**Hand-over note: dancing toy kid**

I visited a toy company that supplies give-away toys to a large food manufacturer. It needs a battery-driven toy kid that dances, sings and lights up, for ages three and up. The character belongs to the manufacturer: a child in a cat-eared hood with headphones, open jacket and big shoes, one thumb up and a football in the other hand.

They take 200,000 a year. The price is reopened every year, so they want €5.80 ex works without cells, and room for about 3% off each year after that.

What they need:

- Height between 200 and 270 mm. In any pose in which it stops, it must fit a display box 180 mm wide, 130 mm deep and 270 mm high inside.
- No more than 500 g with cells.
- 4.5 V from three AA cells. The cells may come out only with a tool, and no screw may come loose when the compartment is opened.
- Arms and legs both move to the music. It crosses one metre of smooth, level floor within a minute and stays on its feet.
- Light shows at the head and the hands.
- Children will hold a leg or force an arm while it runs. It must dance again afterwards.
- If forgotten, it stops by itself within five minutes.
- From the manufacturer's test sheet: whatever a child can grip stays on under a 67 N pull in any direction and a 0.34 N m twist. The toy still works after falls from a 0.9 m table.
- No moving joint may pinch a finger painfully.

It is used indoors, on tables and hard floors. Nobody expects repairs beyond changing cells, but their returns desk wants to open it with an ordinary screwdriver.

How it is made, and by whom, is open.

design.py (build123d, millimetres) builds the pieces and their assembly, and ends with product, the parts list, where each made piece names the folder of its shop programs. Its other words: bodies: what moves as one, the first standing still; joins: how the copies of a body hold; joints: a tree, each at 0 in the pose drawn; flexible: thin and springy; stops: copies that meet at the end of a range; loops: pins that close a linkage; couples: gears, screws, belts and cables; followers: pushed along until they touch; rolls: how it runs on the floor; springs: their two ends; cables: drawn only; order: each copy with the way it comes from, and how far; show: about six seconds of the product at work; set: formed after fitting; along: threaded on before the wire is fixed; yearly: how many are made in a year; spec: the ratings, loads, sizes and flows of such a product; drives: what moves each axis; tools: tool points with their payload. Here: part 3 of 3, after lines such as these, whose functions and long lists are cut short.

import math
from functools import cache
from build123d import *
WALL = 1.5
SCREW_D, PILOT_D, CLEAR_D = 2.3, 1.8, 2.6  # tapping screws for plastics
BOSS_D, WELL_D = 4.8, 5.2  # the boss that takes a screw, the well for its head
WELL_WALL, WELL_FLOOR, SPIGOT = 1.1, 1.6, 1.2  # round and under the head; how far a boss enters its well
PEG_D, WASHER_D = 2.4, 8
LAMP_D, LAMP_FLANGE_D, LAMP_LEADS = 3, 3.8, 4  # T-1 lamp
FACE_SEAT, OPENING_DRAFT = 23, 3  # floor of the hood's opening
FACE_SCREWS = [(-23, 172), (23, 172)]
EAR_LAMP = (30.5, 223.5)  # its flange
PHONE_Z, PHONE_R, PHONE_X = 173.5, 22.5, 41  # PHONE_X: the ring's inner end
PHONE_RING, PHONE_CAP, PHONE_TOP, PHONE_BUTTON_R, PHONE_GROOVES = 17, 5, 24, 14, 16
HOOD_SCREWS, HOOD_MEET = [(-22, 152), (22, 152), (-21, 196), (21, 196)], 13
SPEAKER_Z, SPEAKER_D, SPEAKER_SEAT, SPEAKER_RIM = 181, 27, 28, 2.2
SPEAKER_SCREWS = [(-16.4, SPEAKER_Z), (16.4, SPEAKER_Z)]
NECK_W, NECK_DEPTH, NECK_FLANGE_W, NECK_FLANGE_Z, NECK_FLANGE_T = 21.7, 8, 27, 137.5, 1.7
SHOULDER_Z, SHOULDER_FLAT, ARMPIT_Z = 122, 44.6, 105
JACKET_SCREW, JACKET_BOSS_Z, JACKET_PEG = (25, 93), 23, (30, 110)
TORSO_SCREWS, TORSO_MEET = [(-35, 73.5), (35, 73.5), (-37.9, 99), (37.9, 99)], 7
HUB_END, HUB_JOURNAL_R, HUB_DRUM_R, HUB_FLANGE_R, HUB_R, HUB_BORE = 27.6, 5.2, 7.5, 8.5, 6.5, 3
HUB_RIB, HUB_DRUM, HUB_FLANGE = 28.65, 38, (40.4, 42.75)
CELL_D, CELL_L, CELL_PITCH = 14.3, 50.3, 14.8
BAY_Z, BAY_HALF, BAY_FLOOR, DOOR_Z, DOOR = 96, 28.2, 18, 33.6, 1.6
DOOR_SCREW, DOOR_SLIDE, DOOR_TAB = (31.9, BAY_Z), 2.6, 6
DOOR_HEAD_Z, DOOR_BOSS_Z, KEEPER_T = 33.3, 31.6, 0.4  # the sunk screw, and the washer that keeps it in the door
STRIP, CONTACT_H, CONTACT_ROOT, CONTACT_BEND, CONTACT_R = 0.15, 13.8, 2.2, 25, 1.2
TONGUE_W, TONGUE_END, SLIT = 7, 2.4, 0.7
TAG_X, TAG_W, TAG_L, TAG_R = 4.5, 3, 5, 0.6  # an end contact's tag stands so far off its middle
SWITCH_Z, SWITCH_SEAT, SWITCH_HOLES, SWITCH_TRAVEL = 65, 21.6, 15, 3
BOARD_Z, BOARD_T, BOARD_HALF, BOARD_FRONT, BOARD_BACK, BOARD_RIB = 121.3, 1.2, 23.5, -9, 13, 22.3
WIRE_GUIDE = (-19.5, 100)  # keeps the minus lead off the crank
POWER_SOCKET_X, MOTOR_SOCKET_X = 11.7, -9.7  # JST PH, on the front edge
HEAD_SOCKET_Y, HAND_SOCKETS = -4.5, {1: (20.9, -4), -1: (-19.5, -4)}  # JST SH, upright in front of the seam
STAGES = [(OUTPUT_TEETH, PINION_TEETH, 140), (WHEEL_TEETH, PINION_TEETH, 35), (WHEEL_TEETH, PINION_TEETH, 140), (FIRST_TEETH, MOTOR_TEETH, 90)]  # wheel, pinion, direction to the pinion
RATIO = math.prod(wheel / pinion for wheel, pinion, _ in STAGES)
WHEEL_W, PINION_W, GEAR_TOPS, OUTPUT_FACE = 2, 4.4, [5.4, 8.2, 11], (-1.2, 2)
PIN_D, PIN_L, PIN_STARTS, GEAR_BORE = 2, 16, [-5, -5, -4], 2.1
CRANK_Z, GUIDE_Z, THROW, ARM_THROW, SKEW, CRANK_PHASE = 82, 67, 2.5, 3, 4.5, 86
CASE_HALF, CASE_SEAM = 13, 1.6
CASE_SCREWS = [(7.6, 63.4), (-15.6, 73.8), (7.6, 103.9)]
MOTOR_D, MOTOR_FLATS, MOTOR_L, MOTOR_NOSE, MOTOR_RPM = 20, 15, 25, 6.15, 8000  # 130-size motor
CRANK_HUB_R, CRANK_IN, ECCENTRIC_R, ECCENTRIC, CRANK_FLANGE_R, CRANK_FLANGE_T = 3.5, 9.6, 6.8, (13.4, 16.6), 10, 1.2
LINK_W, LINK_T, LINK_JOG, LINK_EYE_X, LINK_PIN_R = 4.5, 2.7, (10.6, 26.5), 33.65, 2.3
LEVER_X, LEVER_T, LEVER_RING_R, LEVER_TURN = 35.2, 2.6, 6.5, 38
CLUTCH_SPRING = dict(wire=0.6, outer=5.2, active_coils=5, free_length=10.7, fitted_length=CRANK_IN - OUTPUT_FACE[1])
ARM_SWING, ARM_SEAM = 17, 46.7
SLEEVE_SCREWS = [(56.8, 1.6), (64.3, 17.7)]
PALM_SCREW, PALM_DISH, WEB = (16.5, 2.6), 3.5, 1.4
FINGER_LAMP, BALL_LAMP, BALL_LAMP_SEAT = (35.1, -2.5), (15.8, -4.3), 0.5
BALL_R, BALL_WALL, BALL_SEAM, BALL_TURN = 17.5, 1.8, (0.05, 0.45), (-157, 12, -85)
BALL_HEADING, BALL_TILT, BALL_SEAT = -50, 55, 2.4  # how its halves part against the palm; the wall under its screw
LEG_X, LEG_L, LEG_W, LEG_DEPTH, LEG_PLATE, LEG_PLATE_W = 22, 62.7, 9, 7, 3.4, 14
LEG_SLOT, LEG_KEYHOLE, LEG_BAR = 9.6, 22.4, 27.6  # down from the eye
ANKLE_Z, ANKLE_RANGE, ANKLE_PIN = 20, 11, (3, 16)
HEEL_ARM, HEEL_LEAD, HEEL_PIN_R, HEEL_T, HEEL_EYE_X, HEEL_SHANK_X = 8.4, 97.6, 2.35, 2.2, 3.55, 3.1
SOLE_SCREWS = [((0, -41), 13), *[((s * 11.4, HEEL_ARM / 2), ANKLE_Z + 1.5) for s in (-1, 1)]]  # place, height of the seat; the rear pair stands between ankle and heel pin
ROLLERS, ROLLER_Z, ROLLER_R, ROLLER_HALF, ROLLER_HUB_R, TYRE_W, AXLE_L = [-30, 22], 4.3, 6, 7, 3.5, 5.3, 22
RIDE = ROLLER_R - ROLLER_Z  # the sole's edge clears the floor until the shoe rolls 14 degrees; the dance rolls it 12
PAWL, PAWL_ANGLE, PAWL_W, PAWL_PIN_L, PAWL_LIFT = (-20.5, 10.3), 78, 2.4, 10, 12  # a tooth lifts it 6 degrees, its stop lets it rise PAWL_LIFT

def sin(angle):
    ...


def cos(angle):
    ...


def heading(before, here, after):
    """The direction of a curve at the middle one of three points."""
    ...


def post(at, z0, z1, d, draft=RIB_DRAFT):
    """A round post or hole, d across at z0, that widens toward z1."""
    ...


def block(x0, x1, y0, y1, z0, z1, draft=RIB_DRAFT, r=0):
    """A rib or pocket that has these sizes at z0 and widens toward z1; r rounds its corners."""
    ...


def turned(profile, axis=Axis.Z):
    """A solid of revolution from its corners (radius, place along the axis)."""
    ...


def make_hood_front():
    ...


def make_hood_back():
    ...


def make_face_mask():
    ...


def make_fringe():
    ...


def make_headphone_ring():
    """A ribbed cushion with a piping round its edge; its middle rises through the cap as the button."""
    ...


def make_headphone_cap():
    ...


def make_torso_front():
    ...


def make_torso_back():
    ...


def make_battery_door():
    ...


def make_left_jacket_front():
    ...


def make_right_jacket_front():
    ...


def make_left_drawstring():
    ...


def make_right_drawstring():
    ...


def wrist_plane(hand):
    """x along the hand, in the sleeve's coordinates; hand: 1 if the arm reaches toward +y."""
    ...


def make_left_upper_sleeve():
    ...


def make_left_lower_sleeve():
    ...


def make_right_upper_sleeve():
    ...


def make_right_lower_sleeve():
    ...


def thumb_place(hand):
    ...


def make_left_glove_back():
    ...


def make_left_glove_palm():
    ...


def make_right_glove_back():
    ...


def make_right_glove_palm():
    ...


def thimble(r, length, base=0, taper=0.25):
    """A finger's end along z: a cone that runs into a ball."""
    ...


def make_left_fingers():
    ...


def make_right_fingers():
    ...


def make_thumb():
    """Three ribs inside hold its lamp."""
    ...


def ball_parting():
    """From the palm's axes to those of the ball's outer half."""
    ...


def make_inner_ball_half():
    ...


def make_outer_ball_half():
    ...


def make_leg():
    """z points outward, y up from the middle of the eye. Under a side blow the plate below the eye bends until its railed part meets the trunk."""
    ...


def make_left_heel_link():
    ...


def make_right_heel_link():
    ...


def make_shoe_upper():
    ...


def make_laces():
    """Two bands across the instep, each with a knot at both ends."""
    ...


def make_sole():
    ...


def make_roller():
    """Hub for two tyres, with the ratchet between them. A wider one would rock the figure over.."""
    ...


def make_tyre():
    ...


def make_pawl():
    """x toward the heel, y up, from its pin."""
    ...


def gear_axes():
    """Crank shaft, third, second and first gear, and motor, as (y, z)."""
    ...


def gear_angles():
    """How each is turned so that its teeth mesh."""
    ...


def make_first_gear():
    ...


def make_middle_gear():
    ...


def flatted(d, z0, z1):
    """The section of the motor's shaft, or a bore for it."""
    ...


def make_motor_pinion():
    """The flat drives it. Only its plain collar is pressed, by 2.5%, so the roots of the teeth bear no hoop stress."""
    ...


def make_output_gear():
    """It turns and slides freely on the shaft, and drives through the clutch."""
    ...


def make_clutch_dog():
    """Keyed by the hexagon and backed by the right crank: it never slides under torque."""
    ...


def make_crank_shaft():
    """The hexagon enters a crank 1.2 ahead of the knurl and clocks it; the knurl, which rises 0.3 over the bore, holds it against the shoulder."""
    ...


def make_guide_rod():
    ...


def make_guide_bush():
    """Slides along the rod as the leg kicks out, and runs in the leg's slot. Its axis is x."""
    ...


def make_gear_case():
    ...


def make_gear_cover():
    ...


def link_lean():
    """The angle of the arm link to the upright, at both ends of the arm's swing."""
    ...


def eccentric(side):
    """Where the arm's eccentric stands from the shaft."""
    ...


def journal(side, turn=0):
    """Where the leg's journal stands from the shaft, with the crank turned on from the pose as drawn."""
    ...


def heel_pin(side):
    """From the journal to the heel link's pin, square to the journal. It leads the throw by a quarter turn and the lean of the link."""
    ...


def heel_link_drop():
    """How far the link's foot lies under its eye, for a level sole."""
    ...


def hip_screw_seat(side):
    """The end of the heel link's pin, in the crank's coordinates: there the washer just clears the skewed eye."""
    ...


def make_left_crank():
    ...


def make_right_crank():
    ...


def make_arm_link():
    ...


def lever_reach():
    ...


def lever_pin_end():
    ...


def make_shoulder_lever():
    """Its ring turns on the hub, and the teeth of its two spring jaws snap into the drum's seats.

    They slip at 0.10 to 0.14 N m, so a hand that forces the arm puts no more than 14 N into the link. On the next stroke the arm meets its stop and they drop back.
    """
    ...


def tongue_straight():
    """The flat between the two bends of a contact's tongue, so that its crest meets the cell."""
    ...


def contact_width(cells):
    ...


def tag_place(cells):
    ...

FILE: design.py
def contact(cells, folded=True):
    """A comb of strip with a tongue for each cell; y rises from the floor of the bay. Its tag goes through the floor and is folded over behind it."""
    drop = WALL + 0.02 - TAG_R
    width, places = contact_width(cells), [(k - (cells - 1) / 2) * CELL_PITCH for k in range(cells)]
    with BuildPart() as strip:
        with BuildSketch():
            Rectangle(width, CONTACT_H, align=(Align.CENTER, Align.MIN))
            with Locations(*[(x, CONTACT_ROOT - 0.6) for x in places]):
                Rectangle(TONGUE_W + 2 * SLIT, CONTACT_H, align=(Align.CENTER, Align.MIN), mode=Mode.SUBTRACT)
        extrude(amount=STRIP)
        with BuildSketch(Plane.YZ.offset(tag_place(cells))):
            with BuildLine():
                if folded:
                    fold = JernArc(Line((0.5, STRIP / 2), (-drop, STRIP / 2)) @ 1, (-1, 0), TAG_R + STRIP / 2, -90)
                    tag = Line(fold @ 1, fold @ 1 + (0, TAG_L - drop - fold.length))
                else:
                    tag = Line((0.5, STRIP / 2), (-TAG_L, STRIP / 2))
            trace(line_width=STRIP)
        extrude(amount=TAG_W / 2, both=True)
        if cells == 1:  # the eye for the lead
            eye, along = tag @ 1 - (tag % 1) * 1.5, tag % 1
            with BuildSketch(Plane((TAG_X, eye.X, eye.Y), z_dir=(0, along.Y, -along.X))):
                Circle(0.6)
            extrude(amount=STRIP, both=True, mode=Mode.SUBTRACT)
        for x in places:
            with BuildSketch(Plane.YZ.offset(x)):
                with BuildLine():
                    line = Line((CONTACT_ROOT - 1, STRIP / 2), (CONTACT_ROOT, STRIP / 2))
                    for angle, run in ((CONTACT_BEND, tongue_straight()), (-2 * CONTACT_BEND, TONGUE_END)):
                        bend = JernArc(line @ 1, line % 1, CONTACT_R + STRIP / 2, angle)
                        line = Line(bend @ 1, bend @ 1 + (bend % 1) * run)
                trace(line_width=STRIP)
            extrude(amount=TONGUE_W / 2, both=True)
    return strip.part


def make_end_contact():
    return contact(1)


def make_bridge_contact():
    return contact(2)


def board_outline():
    """Its tongue lies between the ribs that its ends slide into."""
    tongue = BOARD_RIB - 1.1
    half = [(BOARD_HALF, BOARD_FRONT), (BOARD_HALF, BOARD_BACK), (tongue, BOARD_BACK), (tongue, BOARD_BACK + 5)]
    return [*half, *[(-x, y) for x, y in half[::-1]]]


def make_circuit_board():
    with BuildPart() as board:
        with BuildSketch():
            Polygon(*board_outline(), align=None)
        extrude(amount=BOARD_T)
    return board.part


# ---------------------------------------------------------------- bought pieces
def tapping_screw(length, washer=0):
    with BuildPart() as screw:
        add(turned([(0, -length), (0.25, -length), (SCREW_D / 2, 1.84 - length), (SCREW_D / 2, 0), *([(washer / 2, 0), (washer / 2, 0.6), (2.2, 0.6)] if washer else [(2.2, 0)]), (2.2, 1.1), (1.45, 1.9), (0, 1.9)]))
        with BuildSketch(Plane.XY.offset(1.9)):
            Rectangle(2.2, 0.5)
            Rectangle(0.5, 2.2)
        extrude(amount=-1, mode=Mode.SUBTRACT)
    return screw.part


def dowel(d, length):
    with BuildPart() as pin:
        Cylinder(d / 2, length, align=(Align.CENTER, Align.CENTER, Align.MIN))
        chamfer(pin.edges().filter_by(GeomType.CIRCLE), 0.1 * d)
    return pin.part


def make_clutch_spring():
    with BuildPart() as spring:
        Cylinder(CLUTCH_SPRING["outer"] / 2, CLUTCH_SPRING["fitted_length"], align=(Align.CENTER, Align.CENTER, Align.MIN))
        Hole(CLUTCH_SPRING["outer"] / 2 - CLUTCH_SPRING["wire"])
    return spring.part


def make_keeper():
    """The door's screw cuts its thread through it, so that the screw stays in the door."""
    with BuildPart() as washer:
        Cylinder(BOSS_D / 2, KEEPER_T, align=(Align.CENTER, Align.CENTER, Align.MIN))
        Hole(PILOT_D / 2)
    return washer.part


def make_motor():
    with BuildPart() as motor:
        add(post((0, 0), 0, -MOTOR_L, MOTOR_D, 0) & block(-11, 11, -MOTOR_FLATS / 2, MOTOR_FLATS / 2, 0, -MOTOR_L, 0))
        add([post((0, 0), 0, 1.6, MOTOR_NOSE, 0), post((0, 0), -MOTOR_L, -MOTOR_L - 2, 10, 0), *[block(s * 7.4, s * 7.7, -1, 1, -MOTOR_L, -MOTOR_L - 3.5, 0) for s in (1, -1)]])
        add(post((0, 0), 2, -MOTOR_L - 1, PIN_D + 0.06, 0), mode=Mode.SUBTRACT)
    return motor.part


def make_motor_rotor():
    with BuildPart() as rotor:
        add([post((0, 0), -MOTOR_L - 0.9, 2.2, PIN_D, 0), flatted(PIN_D, 2, 9.5)])
    return rotor.part


def make_cell():
    with BuildPart() as cell:
        add(turned([(0, 0), (6.75, 0), (CELL_D / 2, 0.5), (CELL_D / 2, 48.6), (6.75, 49.1), (2.55, 49.1), (2.55, CELL_L), (0, CELL_L)]))
    return cell.part


def make_lamp():
    with BuildPart() as lamp:
        add([thimble(LAMP_D / 2, 5.16, 0.5, 0), post((0, 0), 0, 1, LAMP_FLANGE_D, 0), *[block(s * 1, s * 1.5, -0.25, 0.25, 0, -LAMP_LEADS, 0) for s in (1, -1)]])
    return lamp.part


def make_speaker():
    r = SPEAKER_D / 2
    with BuildPart() as speaker:
        add(turned([(0, -0.6), (4, -1.4), (r - 1.6, -0.3), (r - 1.5, 0), (r, 0), (r, -SPEAKER_RIM), (r - 1.8, -SPEAKER_RIM), (7, -3.6), (7, -6), (0, -6)]))
        add([block(s * 2, s * 4.5, -11, -8, -2.4, -3.8, 0) for s in (1, -1)])
    return speaker.part


def make_switch():
    with BuildPart() as switch:
        add([block(-9.8, 9.8, -2.85, 2.85, 0, -0.4, 0), block(-5.1, 5.1, -2.85, 2.85, 0, -5.4, 0), *[block(x - 0.25, x + 0.25, -0.8, 0.8, -5.4, -8.2, 0) for x in (-3, 0, 3)]])
        add([block(-1.5 - SWITCH_TRAVEL / 2, 1.5 + SWITCH_TRAVEL / 2, -1.55, 1.55, 1, -3, 0), *[post((s * SWITCH_HOLES / 2, 0), -1, 1, 2.5, 0) for s in (1, -1)]], mode=Mode.SUBTRACT)
    return switch.part


def make_switch_slider():
    with BuildPart() as slider:
        add(block(-1.5, 1.5, -1.5, 1.5, -2.95, 8, 0))
    return slider.part


# ---------------------------------------------------------------- where the pieces stand; side is 1 on the figure's left, -1 on its right
SIDES = (1, -1)
STAND, ACROSS, OVER = Pos(0, 0, RIDE), Plane.YZ.location, Rot(180, 0, 0)
FRONT, BACK, DRIVE = STAND * Rot(90, 0, 0), STAND * Rot(0, 0, 180) * Rot(90, 0, 0), STAND * ACROSS


def outward(side):
    """z outward, y up."""
    return Rot(0, 0, 90 - 90 * side) * ACROSS


def along_shaft(side):
    """z outward, x to the back."""
    return Rot(0, 90 - 90 * side, 0) * ACROSS


def phone_place(side):
    return STAND * Pos(side * PHONE_X, 0, PHONE_Z) * outward(side)


def ear_lamp_place(side):
    return BACK * Pos(-side * EAR_LAMP[0], EAR_LAMP[1]) * Rot(-90, 0, 0)


def contact_place(end, row):
    return BACK * Plane((end * (BAY_HALF - 0.05), BAY_Z + row * CELL_PITCH, BAY_FLOOR), x_dir=(0, -end, 0), z_dir=(-end, 0, 0)).location


def cell_place(row):
    return BACK * Pos(0, BAY_Z + row * CELL_PITCH, BAY_FLOOR + CELL_D / 2 + 0.05) * Rot(0, 90 if row else -90, 0) * Pos(0, 0, -CELL_L / 2)


def gear_place(k, x):
    return DRIVE * Pos(*gear_axes()[k], x) * Rot(0, 0, gear_angles()[k])


def crank_place(side):
    return STAND * Pos(0, 0, CRANK_Z) * along_shaft(side)


def link_place(side):
    y, z = eccentric(side)
    return STAND * Pos(0, y, CRANK_Z + z) * Rot(-link_lean(), 0, 0) * outward(side)


def shoulder_place(side):
    return STAND * Pos(0, 0, SHOULDER_Z) * Rot(LEVER_TURN - link_lean() - side * ARM_SWING, 0, 0)


def lever_place(side):
    return shoulder_place(side) * Rot(-LEVER_TURN, 0, 0) * along_shaft(side)


def sleeve_place(side):
    return shoulder_place(side) * Rot(0, 0, 90 - 90 * side)


def glove_place(side):
    """The back of the glove; the palm is its turned-over twin."""
    return sleeve_place(side) * wrist_plane(-side).location * Rot(-90 * side, 0, 0)


def in_palm(side, at, z):
    return glove_place(side) * OVER * Pos(at[0], side * at[1], z)


def thumb_seat(side):
    return glove_place(side) * thumb_place(-side) * Rot(0, 90, 0)


def hand_lamp_places(side):
    """Of the fingers, the thumb and, in the right hand, the ball."""
    turn = Rot(0, 0, 90 * side)
    return [in_palm(side, FINGER_LAMP, -1) * turn, thumb_seat(side) * Pos(0, 0, -1), *[in_palm(side, BALL_LAMP, BALL_LAMP_SEAT - 1) * turn] * (side < 0)]


def ball_place():
    return in_palm(-1, PALM_SCREW, PALM_DISH + BALL_R)


def leg_swing(side, turn=0):
    y, z = journal(side, turn)
    return -math.degrees(math.atan2(y, CRANK_Z + z - GUIDE_Z))


def hip_place(side):
    """The skewed journal rolls the leg outward as it swings back, by twice its skew."""
    y, z = journal(side)
    return STAND * Pos(side * LEG_X, y, CRANK_Z + z) * Rot(0, SKEW, 0) * Rot(leg_swing(side), 0, 0) * Rot(0, -side * SKEW, 0)


def shoe_place(side):
    return hip_place(side) * Pos(0, 0, -LEG_L) * Rot(-leg_swing(side), 0, 0) * Pos(0, 0, -ANKLE_Z)


def in_shoe(side, y, z):
    return shoe_place(side) * Pos(0, y, z) * ACROSS


def heel_eye_place(side):
    """On the crank's pin, z along it."""
    (y, z), (dy, dz) = journal(1), heel_pin(1)
    return crank_place(side) * Pos(side * y, z, LEG_X) * Rot(SKEW, 0, 0) * Pos(side * dy, dz, HEEL_EYE_X)


def heel_link_place(side):
    leg = hip_place(side)
    eye, foot = ((leg.inverse() * place).position for place in (heel_eye_place(side), in_shoe(side, HEEL_ARM, ANKLE_Z)))
    lean = math.degrees(math.atan2(foot.Y - eye.Y, eye.Z - foot.Z) - math.atan2(HEEL_ARM, heel_link_drop()))
    return leg * Pos(eye) * Rot(lean, 0, 0) * outward(side)


def bush_place(side):
    hip, up = Vector(point(hip_place(side))), Vector(way(hip_place(side), 0, 0, 1))
    return STAND * Pos(hip.X + up.X * (RIDE + GUIDE_Z - hip.Z) / up.Z, 0, GUIDE_Z)


def point(place, x=0, y=0, z=0):
    return [round(v, 4) for v in (place * Pos(x, y, z)).position]


def way(place, x, y, z):
    return [round(v, 6) for v in (place * Pos(x, y, z)).position - place.position]


if __name__ == "__main__":
    long_screw, short_screw, washer_screw = tapping_screw(8), tapping_screw(6), tapping_screw(6, WASHER_D)
    lamp, switch_place = make_lamp(), BACK * Pos(0, SWITCH_Z, SWITCH_SEAT)
    ring, cap, thumb, link, lever = make_headphone_ring(), make_headphone_cap(), make_thumb(), make_arm_link(), make_shoulder_lever()
    end_contact, bridge_contact, cell, middle_gear, bush = make_end_contact(), make_bridge_contact(), make_cell(), make_middle_gear(), make_guide_bush()
    leg, upper, laces, sole, roller, tyre, pawl = make_leg(), make_shoe_upper(), make_laces(), make_sole(), make_roller(), make_tyre(), make_pawl()
    gear_pin, axle, pawl_pin, ankle_pin = dowel(PIN_D, PIN_L), dowel(PIN_D, AXLE_L), dowel(PIN_D, PAWL_PIN_L), dowel(*ANKLE_PIN)
    assembly = Compound(children=[
        BACK * make_torso_back(),  # Torso back-1
        FRONT * make_torso_front(),  # Torso front-1

        *[BACK * Pos(*at, WELL_FLOOR - TORSO_MEET) * long_screw for at in TORSO_SCREWS],  # Torso screw
        FRONT * make_left_jacket_front(),  # Left jacket front-1
        FRONT * make_right_jacket_front(),  # Right jacket front-1
        *[FRONT * Pos(s * JACKET_SCREW[0], JACKET_SCREW[1], JACKET_BOSS_Z - WELL_FLOOR) * OVER * long_screw for s in SIDES],  # Jacket screw
        FRONT * make_left_drawstring(),  # Left drawstring-1
        FRONT * make_right_drawstring(),  # Right drawstring-1
        BACK * make_battery_door(),  # Battery door-1
        BACK * Pos(*DOOR_SCREW, DOOR_HEAD_Z) * long_screw,  # Door screw-1
        BACK * Pos(*DOOR_SCREW, DOOR_BOSS_Z) * make_keeper(),  # Retaining washer-1
        *[contact_place(end, end) * end_contact for end in SIDES],  # End contact
        *[contact_place(end, -end / 2) * bridge_contact for end in SIDES],  # Bridge contact
        *[cell_place(row) * cell for row in (1, 0, -1)],  # Cell
        switch_place * make_switch(),  # Switch-1
        switch_place * Pos(SWITCH_TRAVEL / 2, 0, 0) * make_switch_slider(),  # Switch slider-1
        *[switch_place * Pos(s * SWITCH_HOLES / 2, 0, -0.4) * OVER * short_screw for s in SIDES],  # Switch screw
        STAND * Pos(0, 0, BOARD_Z) * make_circuit_board(),  # Circuit board-1
        BACK * make_hood_back(),  # Hood back-1
        FRONT * make_hood_front(),  # Hood front-1
        *[BACK * Pos(*at, WELL_FLOOR - HOOD_MEET) * long_screw for at in HOOD_SCREWS],  # Hood screw
        FRONT * make_face_mask(),  # Face-1
        FRONT * make_fringe(),  # Fringe-1
        *[FRONT * Pos(*at, FACE_SEAT - WALL) * OVER * long_screw for at in FACE_SCREWS],  # Face screw
        *[phone_place(s) * ring for s in SIDES],  # Headphone ring
        *[phone_place(s) * Pos(0, 0, PHONE_RING) * cap for s in SIDES],  # Headphone cap
        BACK * Pos(0, SPEAKER_Z, SPEAKER_SEAT) * make_speaker(),  # Speaker-1
        *[BACK * Pos(*at, SPEAKER_SEAT - SPEAKER_RIM) * OVER * washer_screw for at in SPEAKER_SCREWS],  # Speaker screw
        *[ear_lamp_place(s) * lamp for s in SIDES],  # Ear lamp
        DRIVE * make_gear_case(),  # Gear case-1
        DRIVE * make_gear_cover(),  # Gear cover-1
        *[DRIVE * Pos(*at, CASE_SEAM + WELL_FLOOR) * long_screw for at in CASE_SCREWS],  # Case screw
        *[gear_place(k, start) * gear_pin for k, start in enumerate(PIN_STARTS, 1)],  # Gear pin
        DRIVE * Pos(*gear_axes()[-1], CASE_SEAM) * make_motor(),  # Motor-1
        gear_place(4, CASE_SEAM) * make_motor_rotor(),  # Motor rotor-1
        gear_place(4, GEAR_TOPS[2]) * make_motor_pinion(),  # Motor pinion-1
        gear_place(3, GEAR_TOPS[2]) * make_first_gear(),  # First gear-1
        *[gear_place(k, GEAR_TOPS[k - 1]) * middle_gear for k in (2, 1)],  # Middle gear
        crank_place(1) * make_output_gear(),  # Output gear-1
        crank_place(1) * make_clutch_dog(),  # Clutch dog-1
        crank_place(1) * Pos(0, 0, OUTPUT_FACE[1]) * make_clutch_spring(),  # Clutch spring-1
        crank_place(1) * make_crank_shaft(),  # Crank shaft-1
        crank_place(1) * make_left_crank(),  # Left crank-1
        crank_place(-1) * make_right_crank(),  # Right crank-1
        DRIVE * Pos(0, GUIDE_Z) * make_guide_rod(),  # Guide rod-1
        *[bush_place(s) * bush for s in SIDES],  # Guide bush
        *[link_place(s) * link for s in SIDES],  # Arm link
        *[lever_place(s) * lever for s in SIDES],  # Shoulder lever
        *[lever_place(s) * Pos(lever_reach(), 0, lever_pin_end()) * OVER * washer_screw for s in SIDES],  # Link screw
        sleeve_place(1) * make_left_upper_sleeve(),  # Left upper sleeve-1
        sleeve_place(1) * OVER * make_left_lower_sleeve(),  # Left lower sleeve-1
        sleeve_place(-1) * make_right_upper_sleeve(),  # Right upper sleeve-1
        sleeve_place(-1) * OVER * make_right_lower_sleeve(),  # Right lower sleeve-1
        *[sleeve_place(s) * OVER * Pos(x, s * y, WELL_FLOOR) * long_screw for s in SIDES for x, y in SLEEVE_SCREWS],  # Sleeve screw
        glove_place(1) * make_left_glove_back(),  # Left glove back-1
        glove_place(1) * OVER * make_left_glove_palm(),  # Left glove palm-1
        glove_place(1) * OVER * make_left_fingers(),  # Left fingers-1
        glove_place(-1) * make_right_glove_back(),  # Right glove back-1
        glove_place(-1) * OVER * make_right_glove_palm(),  # Right glove palm-1
        glove_place(-1) * OVER * make_right_fingers(),  # Right fingers-1
        *[thumb_seat(s) * thumb for s in SIDES],  # Thumb
        *[hand_lamp_places(s)[0] * lamp for s in SIDES],  # Hand lamp
        *[hand_lamp_places(s)[1] * lamp for s in SIDES],  # Thumb lamp
        in_palm(1, PALM_SCREW, WELL_FLOOR) * long_screw,  # Glove screw-1
        hand_lamp_places(-1)[2] * lamp,  # Ball lamp-1
        ball_place() * ball_parting() * OVER * make_inner_ball_half(),  # Inner ball half-1
        ball_place() * ball_parting() * make_outer_ball_half(),  # Outer ball half-1
        in_palm(-1, PALM_SCREW, PALM_DISH + BALL_SEAT) * tapping_screw(14),  # Ball screw-1
        *[hip_place(s) * outward(s) * leg for s in SIDES],  # Leg
        heel_link_place(1) * make_left_heel_link(),  # Left heel link-1
        heel_link_place(-1) * make_right_heel_link(),  # Right heel link-1
        *[crank_place(s) * Pos(hip_screw_seat(s)) * washer_screw for s in SIDES],  # Hip screw
        *[in_shoe(s, 0, ANKLE_Z) * Pos(0, 0, -ANKLE_PIN[1] / 2) * ankle_pin for s in SIDES],  # Ankle pin
        *[in_shoe(s, HEEL_ARM, ANKLE_Z) * Pos(0, 0, -PIN_L / 2) * gear_pin for s in SIDES],  # Heel pin
        *[shoe_place(s) * upper for s in SIDES],  # Shoe upper
        *[shoe_place(s) * laces for s in SIDES],  # Laces
        *[shoe_place(s) * sole for s in SIDES],  # Sole
        *[shoe_place(s) * Pos(*at, seat - WELL_FLOOR) * OVER * long_screw for s in SIDES for at, seat in SOLE_SCREWS],  # Sole screw
        *[in_shoe(s, y, ROLLER_Z) * roller for s in SIDES for y in ROLLERS],  # Roller
        *[in_shoe(s, y, ROLLER_Z) * Rot(turn, 0, 0) * Pos(0, 0, ROLLER_HALF - TYRE_W) * tyre for s in SIDES for y in ROLLERS for turn in (0, 180)],  # Tyre
        *[in_shoe(s, y, ROLLER_Z) * Pos(0, 0, -AXLE_L / 2) * axle for s in SIDES for y in ROLLERS],  # Axle
        *[in_shoe(s, *PAWL) * pawl for s in SIDES],  # Pawl
        *[in_shoe(s, *PAWL) * Pos(0, 0, -PAWL_PIN_L / 2) * pawl_pin for s in SIDES],  # Pawl pin
    ])

# ---------------------------------------------------------------- the product
BLUE, ORANGE, SKIN, WHITE, GREY, BLACK, NATURAL = (f"{colour} plastic" for colour in ("#1f6fc4", "#f39a1e", "#f6cdb9", "#ececec", "#8a8d90", "#151515", "#f2efe4"))
MADE = [
    ("ABS", BLUE, ["Torso back", "Battery door", "Left jacket front", "Right jacket front", "Hood back", "Hood front", "Left upper sleeve", "Left lower sleeve", "Right upper sleeve", "Right lower sleeve"]),
    ("ABS", ORANGE, ["Headphone ring", "Left glove back", "Left glove palm", "Right glove back", "Right glove palm", "Shoe upper", "Sole"]),
    ("ABS", SKIN, ["Face", "Left fingers", "Right fingers", "Thumb"]),
    ("ABS", WHITE, ["Torso front", "Left drawstring", "Right drawstring", "Headphone cap", "Inner ball half", "Outer ball half", "Laces"]),
    ("ABS", BLACK, ["Fringe"]),
    ("acetal (POM)", GREY, ["Leg", "Left heel link", "Right heel link"]),
    ("ABS", NATURAL, ["Gear case", "Gear cover"]),
    ("acetal (POM)", NATURAL, ["Motor pinion", "First gear", "Middle gear", "Output gear", "Clutch dog", "Left crank", "Right crank", "Guide bush", "Arm link", "Shoulder lever", "Roller", "Pawl"]),
    ("TPE", "grey rubber", ["Tyre"]),
    ("steel 42CrMo4", "zinc steel", ["Crank shaft"]),
    ("steel C45", "zinc steel", ["Guide rod"]),
    ("spring steel", "steel", ["Clutch spring"]),
    ("FR4", "green", ["Circuit board"]),
]
WASHER_SCREW = {"bought": "washer-head tapping screw 2.3x6", "material": "steel", "finish": "zinc steel", "grams": 0.45,
                "threads": [{"male": True, "d": SCREW_D, "pitch": -1, "from": [0, 0, 0], "to": [0, 0, -6]}]}
BOUGHT = [
    ({"bought": "TAPPING 2.3x8"}, ["Torso screw", "Jacket screw", "Door screw", "Hood screw", "Face screw", "Case screw", "Sleeve screw", "Glove screw", "Sole screw"]),
    ({"bought": "TAPPING 2.3x6"}, ["Switch screw"]),
    ({"bought": "retaining washer 2.3, nylon", "material": "PA6", "finish": NATURAL, "grams": 0.01}, ["Retaining washer"]),
    ({"bought": "TAPPING 2.3x14"}, ["Ball screw"]),
    (WASHER_SCREW, ["Speaker screw", "Link screw", "Hip screw"]),
    ({"bought": f"ISO2338 {PIN_D}x{PIN_L}"}, ["Gear pin", "Heel pin"]),
    ({"bought": f"ISO2338 {PIN_D}x{AXLE_L}"}, ["Axle"]),
    ({"bought": f"ISO2338 {PIN_D}x{PAWL_PIN_L}"}, ["Pawl pin"]),
    ({"bought": "ISO2338 {}x{}".format(*ANKLE_PIN)}, ["Ankle pin"]),
    ({"bought": "CELL AA"}, ["Cell"]),
    ({"bought": "LED 3", "finish": "#ff4f7a plastic"}, ["Ear lamp", "Hand lamp", "Thumb lamp", "Ball lamp"]),
    ({"bought": "130-size DC motor 4.5 V 1 W, flatted shaft", "material": "steel", "finish": "zinc steel", "grams": 16}, ["Motor"]),
    ({"bought": "130-size DC motor 4.5 V 1 W, flatted shaft", "material": "steel", "finish": "steel", "grams": 0.85}, ["Motor rotor"]),
    ({"bought": "speaker 27 mm 8 ohm 0.5 W", "material": "steel", "finish": "zinc steel", "grams": 5.5}, ["Speaker"]),
    ({"bought": "slide switch SS-12F15 50 V 0.5 A", "material": "steel", "finish": "zinc steel", "grams": 0.9}, ["Switch"]),
    ({"bought": "slide switch SS-12F15 50 V 0.5 A", "material": "acetal (POM)", "finish": BLACK, "grams": 0.15}, ["Switch slider"]),
]
X, NX, Y, NY, Z, NZ = [1, 0, 0], [-1, 0, 0], [0, 1, 0], [0, -1, 0], [0, 0, 1], [0, 0, -1]
LIMBS = [(1, "left", 1), (-1, "right", 2)]  # side, its name, the number of its copies
GEARS = [("third gear", "Middle gear-2"), ("second gear", "Middle gear-1"), ("first gear", "First gear-1"), ("rotor", "Motor pinion-1")]


def copies(name, first, last):
    return [f"{name}-{k}" for k in range(first, last + 1)]


def hinge(name, on, moves, place, axis=Z, **more):
    return {"name": name, "type": "hinge", "on": on, "moves": moves, "at": point(place), "axis": way(place, *axis), **more}


def put(names, side=None, travel=30):
    return {"put": names if isinstance(names, list) else [names], **({"from": side, "travel": travel} if side else {})}


def group(name, *steps):
    return {"group": name, "steps": list(steps)}


def limb_bodies(s, name, k):
    own = name.capitalize()
    hand = ["Glove screw-1"] if s > 0 else ["Ball lamp-1", "Inner ball half-1", "Outer ball half-1", "Ball screw-1"]
    return {
        f"{name} link": [f"Arm link-{k}"],
        f"{name} arm": [f"{own} upper sleeve-1", f"{own} lower sleeve-1", f"Shoulder lever-{k}", f"Link screw-{k}", *copies("Sleeve screw", 2 * k - 1, 2 * k),
                        f"{own} glove back-1", f"{own} glove palm-1", f"{own} fingers-1", f"Thumb-{k}", f"Hand lamp-{k}", f"Thumb lamp-{k}", *hand],
        f"{name} leg": [f"Leg-{k}"],
        f"{name} heel link": [f"{own} heel link-1"],
        f"{name} bush": [f"Guide bush-{k}"],
        f"{name} shoe": [f"Sole-{k}", f"Shoe upper-{k}", f"Laces-{k}", f"Ankle pin-{k}", f"Heel pin-{k}", f"Pawl pin-{k}", *copies("Sole screw", 3 * k - 2, 3 * k), *copies("Axle", 2 * k - 1, 2 * k)],
        f"{name} pawl": [f"Pawl-{k}"],
        **{f"{name} {end} roller": [f"Roller-{n}", *copies("Tyre", 2 * n - 1, 2 * n)] for end, n in (("toe", 2 * k - 1), ("heel", 2 * k))},
    }


def limb_joins(s, name, k):
    own = name.capitalize()
    return [[f"{own} crank-1", "Crank shaft-1", "press"], *[[f"Shoulder lever-{k}", f"{own} {half} sleeve-1", "snap"] for half in ("upper", "lower")],
            [f"Headphone cap-{k}", f"Headphone ring-{k}", "glue"], [f"{own} drawstring-1", f"{own} jacket front-1", "glue"], [f"Laces-{k}", f"Shoe upper-{k}", "glue"],
            [f"Ear lamp-{k}", "Hood back-1", "glue"], [f"Hand lamp-{k}", f"{own} fingers-1", "glue"], [f"Thumb lamp-{k}", f"Thumb-{k}", "glue"],
            *[[f"{kind} contact-{k}", "Torso back-1", "stake"] for kind in ("End", "Bridge")]]


def limb_joints(s, name, k):
    return [
        hinge(f"{name} link", "crank", f"{name} link", link_place(s) * Pos(0, 0, sum(ECCENTRIC) / 2)),
        hinge(f"{name} shoulder", "torso", f"{name} arm", shoulder_place(s) * Pos(s * SHOULDER_FLAT, 0, 0), X),
        hinge(f"{name} hip", "crank", f"{name} leg", hip_place(s) * Rot(0, s * SKEW, 0), X),
        {"name": f"{name} kick", "type": "slide", "on": "torso", "moves": f"{name} bush", "at": point(bush_place(s)), "axis": X, "range": [-0.2, 2.7]},
        hinge(f"{name} ankle", f"{name} leg", f"{name} shoe", in_shoe(s, 0, ANKLE_Z)),
        {"name": f"{name} heel link", "type": "turn-slide", "on": f"{name} shoe", "moves": f"{name} heel link",
         "at": point(heel_link_place(s), s * HEEL_ARM, -heel_link_drop(), HEEL_SHANK_X - HEEL_EYE_X), "axis": way(shoe_place(s), 1, 0, 0)},
        hinge(f"{name} pawl", f"{name} shoe", f"{name} pawl", in_shoe(s, *PAWL), range=[-PAWL_LIFT, 2]),
        *[hinge(f"{name} {end} roller", f"{name} shoe", f"{name} {end} roller", in_shoe(s, y, ROLLER_Z)) for end, y in zip(("toe", "heel"), ROLLERS)],
    ]


def arm_steps(s, name, k):
    own, palm, under = name.capitalize(), way(glove_place(s), 0, 0, -1), way(sleeve_place(s), 0, 0, -1)
    return [
        group(f"{name} fingers", put(f"{own} fingers-1"), put(f"Hand lamp-{k}", way(glove_place(s), 0, 0, 1))),
        group(f"{name} thumb", put(f"Thumb-{k}"), put(f"Thumb lamp-{k}", way(thumb_seat(s), 0, 0, -1))),
        *([group("right palm", put("Right glove palm-1"), put("Ball lamp-1", way(glove_place(s), 0, 0, 1)))] if s < 0 else []),
        group(f"{name} hand", put(f"{own} glove back-1"), put(f"@{name} thumb", palm), put(f"@{name} fingers", palm),
              *([put("Left glove palm-1", palm), put("Glove screw-1", palm)] if s > 0 else [put("@right palm", palm)])),
        group(f"{name} arm", put(f"{own} upper sleeve-1"), put(f"@{name} hand", under, 50), put(f"{own} lower sleeve-1", under, 50), put(copies("Sleeve screw", 2 * k - 1, 2 * k), under)),
        group(f"{name} link", put(f"Shoulder lever-{k}"), put(f"Arm link-{k}", [-s, 0, 0]), put(f"Link screw-{k}", [-s, 0, 0])),
        group(f"{name} crank", put(f"{own} crank-1"), put(f"@{name} link", [-s, 0, 0])),
    ]


def leg_steps(s, name, k):
    shoe, hip = shoe_place(s), hip_place(s)
    up, across = way(shoe, 0, 0, 1), way(shoe, 1, 0, 0)
    to_keyhole = Vector(point(hip, 0, 0, -LEG_KEYHOLE)) - bush_place(s).position
    return [
        *[group(f"roller {n}", put(f"Roller-{n}"), put(f"Tyre-{2 * n - 1}", across), put(f"Tyre-{2 * n}", way(shoe, -1, 0, 0)), put(f"Axle-{n}", across)) for n in (2 * k - 1, 2 * k)],
        group(f"{name} pawl", put(f"Pawl-{k}"), put(f"Pawl pin-{k}", across)),
        group(f"{name} sole", put(f"Sole-{k}"), *[put(f"@roller {n}", up) for n in (2 * k - 1, 2 * k)], put(f"@{name} pawl", up)),
        group(f"{name} upper", put(f"Shoe upper-{k}"), put(f"Laces-{k}", up)),
        group(f"{name} leg", put(f"Leg-{k}"), {"put": [f"Guide bush-{k}"], "path": [list(to_keyhole), [20 * s, 0, 0]]}),
    ]


def limb_steps(s, name, k):
    """On the gearbox, one fit at a time. The upper is held up the leg while the pins go in, and the sole closes their cradles from below."""
    shoe, out = shoe_place(s), [s, 0, 0]
    down, lifted = way(shoe, 0, 0, -1), {copy: way(hip_place(s), 0, 0, 13) for copy in (f"Shoe upper-{k}", f"Laces-{k}")}
    return [put(f"@{name} leg", out), put(f"{name.capitalize()} heel link-1", out), put(f"Hip screw-{k}", out), put(f"@{name} upper", down, 45),
            *[{**put(f"{pin} pin-{k}", way(shoe, s, 0, 0)), "aside": lifted} for pin in ("Ankle", "Heel")],
            put(f"@{name} sole", down), put(copies("Sole screw", 3 * k - 2, 3 * k), down), put(f"@{name} arm", out)]


# The gearbox is stacked on the right crank, which holds the shaft upright and backs the dog. The drive then lies in a nest while the back comes down over it,
# and every lead, the head's too, is plugged in from the front before the chest goes on.
ORDER = [
    *[step for limb in LIMBS for step in (*arm_steps(*limb), *leg_steps(*limb))],
    group("motor", put(["Motor-1", "Motor rotor-1"]), put("Motor pinion-1", X)),
    group("case", put("Gear case-1"), put(copies("Gear pin", 1, 3), X), put("@motor", X, 45)),
    group("gearbox", put("@right crank"), put("Crank shaft-1", X), put("@case", X, 70), put("Clutch dog-1", X, 40), put("Output gear-1", X), put("Middle gear-2", X), put("Middle gear-1", X),
          put("First gear-1", X), put("Gear cover-1", X), put(copies("Case screw", 1, 3), X), put("Clutch spring-1", X), put("@left crank", X), put("Guide rod-1", X, 70)),
    group("back", put("Torso back-1"), put([*copies("End contact", 1, 2), *copies("Bridge contact", 1, 2)], Y), put(["Switch-1", "Switch slider-1"], NY), put(copies("Switch screw", 1, 2), NY),
          put("Circuit board-1", NY, 40)),
    group("chest", put("Torso front-1"), put(["Left jacket front-1", "Right jacket front-1"], NY, 45), put(copies("Jacket screw", 1, 2), Y), put(["Left drawstring-1", "Right drawstring-1"], NY)),
    group("face", put("Face-1"), put("Fringe-1", NY)),
    group("hood front", put("Hood front-1"), put("@face", NY), put(copies("Face screw", 1, 2), Y)),
    group("hood back", put("Hood back-1"), put("Speaker-1", NY), put(copies("Speaker screw", 1, 2), NY), put(copies("Ear lamp", 1, 2), NY)),
    *[group(f"{name} headphone", put(f"Headphone ring-{k}"), put(f"Headphone cap-{k}", [s, 0, 0])) for s, name, k in LIMBS],
    group("door", put("Battery door-1"), put("Door screw-1", Y), put("Retaining washer-1", NY)),
    put("@gearbox"), *[step for limb in LIMBS for step in limb_steps(*limb)],
    put("@back", Y, 110), put("@hood back", Y, 60), put("@chest", NY, 70), put(copies("Torso screw", 1, 4), Y, 50),
    put("Inner ball half-1", way(ball_place() * ball_parting(), -sin(18), 0, cos(18)), 40), put("Ball screw-1", way(ball_place(), 0, 0, 1), 20),
    put("Outer ball half-1", way(ball_place() * ball_parting(), 0, 0, 1), 40),
    put("@left headphone", NY, 50), put("@right headphone", NY, 50), put("@hood front", NY, 60), put(copies("Hood screw", 1, 4), Y, 70),
    *[put(name, Y) for name in copies("Cell", 1, 3)],
    {"put": ["@door"], "turn": {"at": point(BACK, -BAY_HALF - 1.9, BAY_Z, DOOR_Z), "axis": Z, "angle": -5}, "path": [way(BACK, DOOR_SLIDE * cos(5), 0, DOOR_SLIDE * sin(5)), [0, 20, 0]]},
]


def dance(turns):
    """Each stride of a locked shoe rolls the figure on."""
    stride = 2 * LEG_L * sin(leg_swing(-1)) - 2 * THROW
    return {"move": {"crank": 360 * turns, "roll": round(2 * stride * turns)}, "seconds": round(turns * 60 * RATIO / MOTOR_RPM, 1), "steady": True}


def lead(d, colour, stations, leaves, arrives):
    """A wire through its stations, (body, point), with the directions of its ends."""
    spots = [Vector(spot) for _, spot in stations]
    ways = [Vector(leaves), *[heading(*spots[k - 1:k + 2]) for k in range(1, len(spots) - 1)], Vector(arrives)]
    return {"d": d, "finish": f"{colour} plastic", "through": [[body, list(spot), list(course.normalized())] for (body, _), spot, course in zip(stations, spots, ways)]}


def trunk_lead(d, colour, spots, leaves, arrives):
    return lead(d, colour, [("torso", point(STAND, *spot)) for spot in spots], leaves, arrives)


def head_lead(pin, colour, spots, arrives):
    """From a pin of the head's socket, up through the neck."""
    x = pin - 3.5
    return trunk_lead(0.8, colour, [(x, HEAD_SOCKET_Y, BOARD_Z + BOARD_T + 1), (x, HEAD_SOCKET_Y, NECK_FLANGE_Z + 3), *spots], Z, arrives)


def lamp_leg(lamp, pole):
    """Where a lead is soldered on; pole: 1 the anode, -1 the cathode."""
    return Vector(point(lamp, 1.25 * pole, 0, 0.5 - LAMP_LEADS))


def hand_leads(s, name):
    """From the socket through hub, sleeve and wrist: one lead to each lamp's anode, and one that goes from cathode to cathode."""
    arm, sleeve, wrist, (x, y) = f"{name} arm", sleeve_place(s), sleeve_place(s) * wrist_plane(-s).location, HAND_SOCKETS[s]
    lamps, palm = hand_lamp_places(s), lambda u, v, z: point(in_palm(s, (u, v), z))
    inside = [(HUB_END + 2, 0, 0), (HUB_DRUM, 0, 0), (ARM_SEAM, 0, 10), (51.3, 3.2, 55), (54, 10, 70), (57.3, 18.5, 62), (61.2, 24, 60)]  # across, forward, heading
    runs = [("red", [palm(12, -2, -6.5), palm(24, -1.2, -6), lamp_leg(lamps[0], 1)]), *[("yellow", [palm(9, -2, -2), lamp_leg(lamp, 1)]) for lamp in lamps[2:]],
            ("white", [palm(9, 2.5, -0.5), lamp_leg(lamps[1], -1)]), ("orange", [palm(9, 2.5, 1.3), lamp_leg(lamps[1], 1)])]
    leads, socket, hub = [], Vector(x, y, BOARD_Z + BOARD_T + 4.4), Vector(s * (HUB_END - 1.9), -1, BOARD_Z + BOARD_T + 4.4)
    bow = [socket + (hub - socket) * (1 - cos(a)) / 2 + Vector(0, 0, (hub - socket).length * sin(a) / 2) for a in range(0, 181, 45)]  # slack for the arm's swing
    for k, (colour, spots) in enumerate(runs):
        pin = k - (len(runs) - 1) / 2
        loop = [spot + Vector(0, pin, 0) for spot in (socket - Vector(0, 0, 3.4), *bow)]
        stations = [*[("torso", point(STAND, *spot)) for spot in loop], *[(arm, point(sleeve, u + 0.9 * pin * sin(a), s * (0.9 * pin * cos(a) - v), 0)) for u, v, a in inside],
                    *[(arm, point(wrist, u, 0.9 * s * pin, 0)) for u in (-3.5, 3)], *[(arm, spot) for spot in spots]]
        leads.append(lead(0.8, colour, stations, Z, Vector(spots[-1]) - Vector(spots[-2])))
    chain = [[lamp_leg(lamps[1], -1), palm(21, 6, -4), palm(27, 0, -4.5), lamp_leg(lamps[0], -1)], *[[lamp_leg(lamps[0], -1), palm(25, -6, -4), lamp_leg(lamp, -1)] for lamp in lamps[2:]]]
    return leads + [lead(0.8, "white", [(arm, spot) for spot in spots], Vector(spots[1]) - spots[0], spots[-1] - Vector(spots[-2])) for spots in chain]


def wiring():
    (motor_y, motor_z), brush = gear_axes()[-1], CASE_SEAM - MOTOR_L - 3
    tag = lambda s: (s * (BAY_HALF - 2.3), BAY_FLOOR - WALL - 0.6, BAY_Z - s * (CELL_PITCH - TAG_X))
    socket = lambda x: (x, BOARD_FRONT + 1, BOARD_Z + BOARD_T + 2)
    switch = lambda x: (x, SWITCH_SEAT - 7.5, SWITCH_Z + 0.8)
    ear = lambda s, pole: [(s * 6 + pole * 0.6, 1, 170), (s * 12 + pole * 0.6, 0, 200), (s * 26 + pole, 0, 212.5 - s * pole), (s * EAR_LAMP[0] + pole * 1.25, 0, EAR_LAMP[1] - LAMP_LEADS)]
    speaker = lambda s: [(s * 2, 12, 162), (s * 3.25, SPEAKER_SEAT - 3.8, SPEAKER_Z - 9.5)]

    def to_power_socket(k):
        """Beside the gear case, under the board and round its edge; k counts the four leads from the inside of the turn."""
        x, pin = CASE_HALF + 1.6 + 1.3 * k, POWER_SOCKET_X + 3 - 2 * k
        return [(x, 3, 117), (x, -6, 116.8), (x + 0.3, -13.5 - 0.8 * k, 117.2), (x - 0.3 * k, -16.6 - 1.1 * k, 121), (pin + 0.4 * k, -13.5 - 0.8 * k, 124.4), socket(pin)]

    return [
        trunk_lead(0.8, "grey", [switch(0), (0, 14.3, 85), (0.5, 14.3, 104), (6, 11, 116), *to_power_socket(0)], Z, Y),
        trunk_lead(0.8, "orange", [switch(3), (3, 14.3, 85), (3.5, 14.3, 104), (8.5, 12.5, 116.4), *to_power_socket(1)], Z, Y),
        trunk_lead(1.1, "red", [tag(-1), (-21.5, 15.2, 108.5), (-16, 14.8, 116.5), (0, 14.6, 118), (12, 13, 118), *to_power_socket(2)], X, Y),
        trunk_lead(1.1, "black", [tag(1), (22, 15.3, 88.5), *[(-WIRE_GUIDE[0], 15.4, WIRE_GUIDE[1] + z) for z in (-4, 0, 4)], (19.2, 13.5, 113), *to_power_socket(3)], NX, Y),
        trunk_lead(1.1, "yellow", [(brush, motor_y + 7.55, motor_z + 1), (brush, -3, 117), (brush - 0.3, -10, 119), (-25.5, -15.9, 120.2), (-20, -16.8, 120.2), (-15.5, -17, 122.6), (-11.3, -14.5, 124.5), socket(MOTOR_SOCKET_X - 1)], Z, Y),
        trunk_lead(1.1, "blue", [(brush, motor_y - 7.55, motor_z + 1), (brush - 0.2, -16.8, 116.2), (-24.2, -18.2, 119), (-19.5, -18.4, 119.6), (-14.5, -18.6, 122), (-9.5, -16.5, 123.8), socket(MOTOR_SOCKET_X + 1)], Z, Y),
        head_lead(1, "red", ear(-1, -1), Z), head_lead(2, "white", ear(-1, 1), Z), head_lead(3, "orange", speaker(-1), Y),
        head_lead(4, "green", speaker(1), Y), head_lead(5, "white", ear(1, -1), Z), head_lead(6, "red", ear(1, 1), Z),
        *hand_leads(1, "left"), *hand_leads(-1, "right"),
    ]


product = {
    "name": "Dancing toy kid with cat hood and football",
    "yearly": 200000,
    "pieces": {**{name: {"folder": name.lower().replace(" ", "_"), "material": material, "finish": finish} for material, finish, names in MADE for name in names},
               **{f"{kind} contact": {"folder": f"{kind.lower()}_contact", "material": "spring steel", "finish": "nickel", "flexible": True, "set": True} for kind in ("End", "Bridge")},
               **{name: dict(part) for part, names in BOUGHT for name in names}},
    "bodies": {
        "torso": ["Torso back-1"],
        "slider": ["Switch slider-1"],
        "rotor": ["Motor rotor-1", "Motor pinion-1"],
        **{name: [copy] for name, copy in GEARS[:3]},
        "crank": ["Crank shaft-1", "Output gear-1", "Clutch dog-1", "Clutch spring-1", "Left crank-1", "Right crank-1", *copies("Hip screw", 1, 2)],
        **{name: members for limb in LIMBS for name, members in limb_bodies(*limb).items()},
    },
    "joins": [["Motor pinion-1", "Motor rotor-1", "press"], *[[f"Tyre-{n}", f"Roller-{(n + 1) // 2}", "press"] for n in range(1, 9)], ["Fringe-1", "Face-1", "glue"], ["Outer ball half-1", "Inner ball half-1", "glue"],
              ["Ball lamp-1", "Right glove palm-1", "glue"], ["Inner ball half-1", "Right glove palm-1", "glue"], *[join for limb in LIMBS for join in limb_joins(*limb)]],
    "joints": [
        {"name": "switch", "type": "slide", "on": "torso", "moves": "slider", "at": point(BACK, 0, SWITCH_Z, SWITCH_SEAT), "axis": X, "range": [0, SWITCH_TRAVEL]},
        hinge("crank", "torso", "crank", crank_place(1), NZ),
        *[hinge(name, "torso", name, gear_place(k, GEAR_TOPS[min(k, 3) - 1] - 1), NZ) for k, (name, _) in enumerate(GEARS, 1)],
        *[joint for limb in LIMBS for joint in limb_joints(*limb)],
    ],
    "stops": [{"joint": f"{name} pawl", "at": -PAWL_LIFT, "between": [f"Pawl-{k}", f"Shoe upper-{k}"]} for s, name, k in LIMBS],
    "couples": [{"follows": name, "drive": drive, "ratio": -wheel / pinion, "between": [copy, driver]}
                for (name, copy), (drive, driver), (wheel, pinion, _) in zip(GEARS, [("crank", "Output gear-1"), *GEARS], STAGES)],
    "loops": [loop for s, name, k in LIMBS for loop in (
        {"between": [f"{name} link", f"{name} arm"], "at": point(lever_place(s), lever_reach(), 0, LINK_EYE_X), "axis": X},
        {"between": [f"{name} heel link", "crank"], "at": point(heel_eye_place(s)), "axis": way(heel_eye_place(s), 0, 0, 1)},
        {"between": [f"{name} leg", f"{name} bush"], "type": "slot", "at": point(bush_place(s)), "axis": X, "along": way(hip_place(s), 0, 0, 1)})],
    "springs": [{"copy": "Clutch spring-1", "from": ["crank", point(crank_place(1), z=OUTPUT_FACE[1])], "to": ["crank", point(crank_place(1), z=CRANK_IN)]}],
    "followers": [{"joint": f"{name} pawl", "between": [f"Pawl-{k}", f"Roller-{2 * k - 1}"], "toward": 1} for s, name, k in LIMBS],
    "rolls": {"along": NY, "wheels": [[f"{name} {end} roller", *copies("Tyre", 2 * n - 1, 2 * n)] for s, name, k in LIMBS for end, n in (("toe", 2 * k - 1), ("heel", 2 * k))]},
    # The motor gives 0.7 mN m at 8,000 rpm; four stages of 122 to 1 pass 60% of it, and the clutch slips at the peak.
    "drives": [{"joint": "crank", "by": ["Motor-1", "Motor rotor-1"], "rated": 0.05, "peak": 0.1, "speed": round(MOTOR_RPM * 6 / RATIO)}],
    "tools": [{"on": "Right glove palm-1", "at": point(ball_place()), "payload_kg": 0}, {"on": "Left glove palm-1", "at": point(in_palm(1, PALM_SCREW, 0)), "payload_kg": 0}],
    # One rail, 4.5 V from three AA cells: up to 0.85 A at work and 1.65 A as the motor starts, through J1 (2 A), Q4, which blocks reversed cells, the power MOSFET Q5 (4 A) and a 1.1 A resettable fuse against shorts.
    # The slide switch is the stop: on J1 pins 3 and 4 it works the gate of Q5, and carries 45 microamperes.
    # Motor: 0.5 A at work, 1.3 A stalled; MOSFET Q1 (5 A), J2, two 26 AWG leads. The chip reads its current on a shunt, and stops it after a second over 0.7 A and after three minutes of play.
    # It pulses Q1 and reads the motor's voltage between the pulses, to hold the crank under 70 rpm.
    # Speaker: MOSFET Q3, pulsed by the sound chip, and 10 ohms that keep it under 0.5 W, J3 pins 3 and 4. There is no brake or encoder.
    # Seven lamps of 12 mA: transistor Q2 and a resistor each; the ears on J3, the left fingers and thumb on J4, the right ones and the ball on J5; 30 AWG leads.
    # The leads end in JST plugs and are sleeved at the lamps; plugs and sleeves are not drawn
    "cables": wiring(),
    "order": ORDER,
    "show": [{"move": {"switch": SWITCH_TRAVEL}, "seconds": 0.3}, {"light": True, "seconds": 0.3}, dance(6)],
    "spec": {"size": [170, 105, 240], "grams": 375, "volts": 4.5},
}
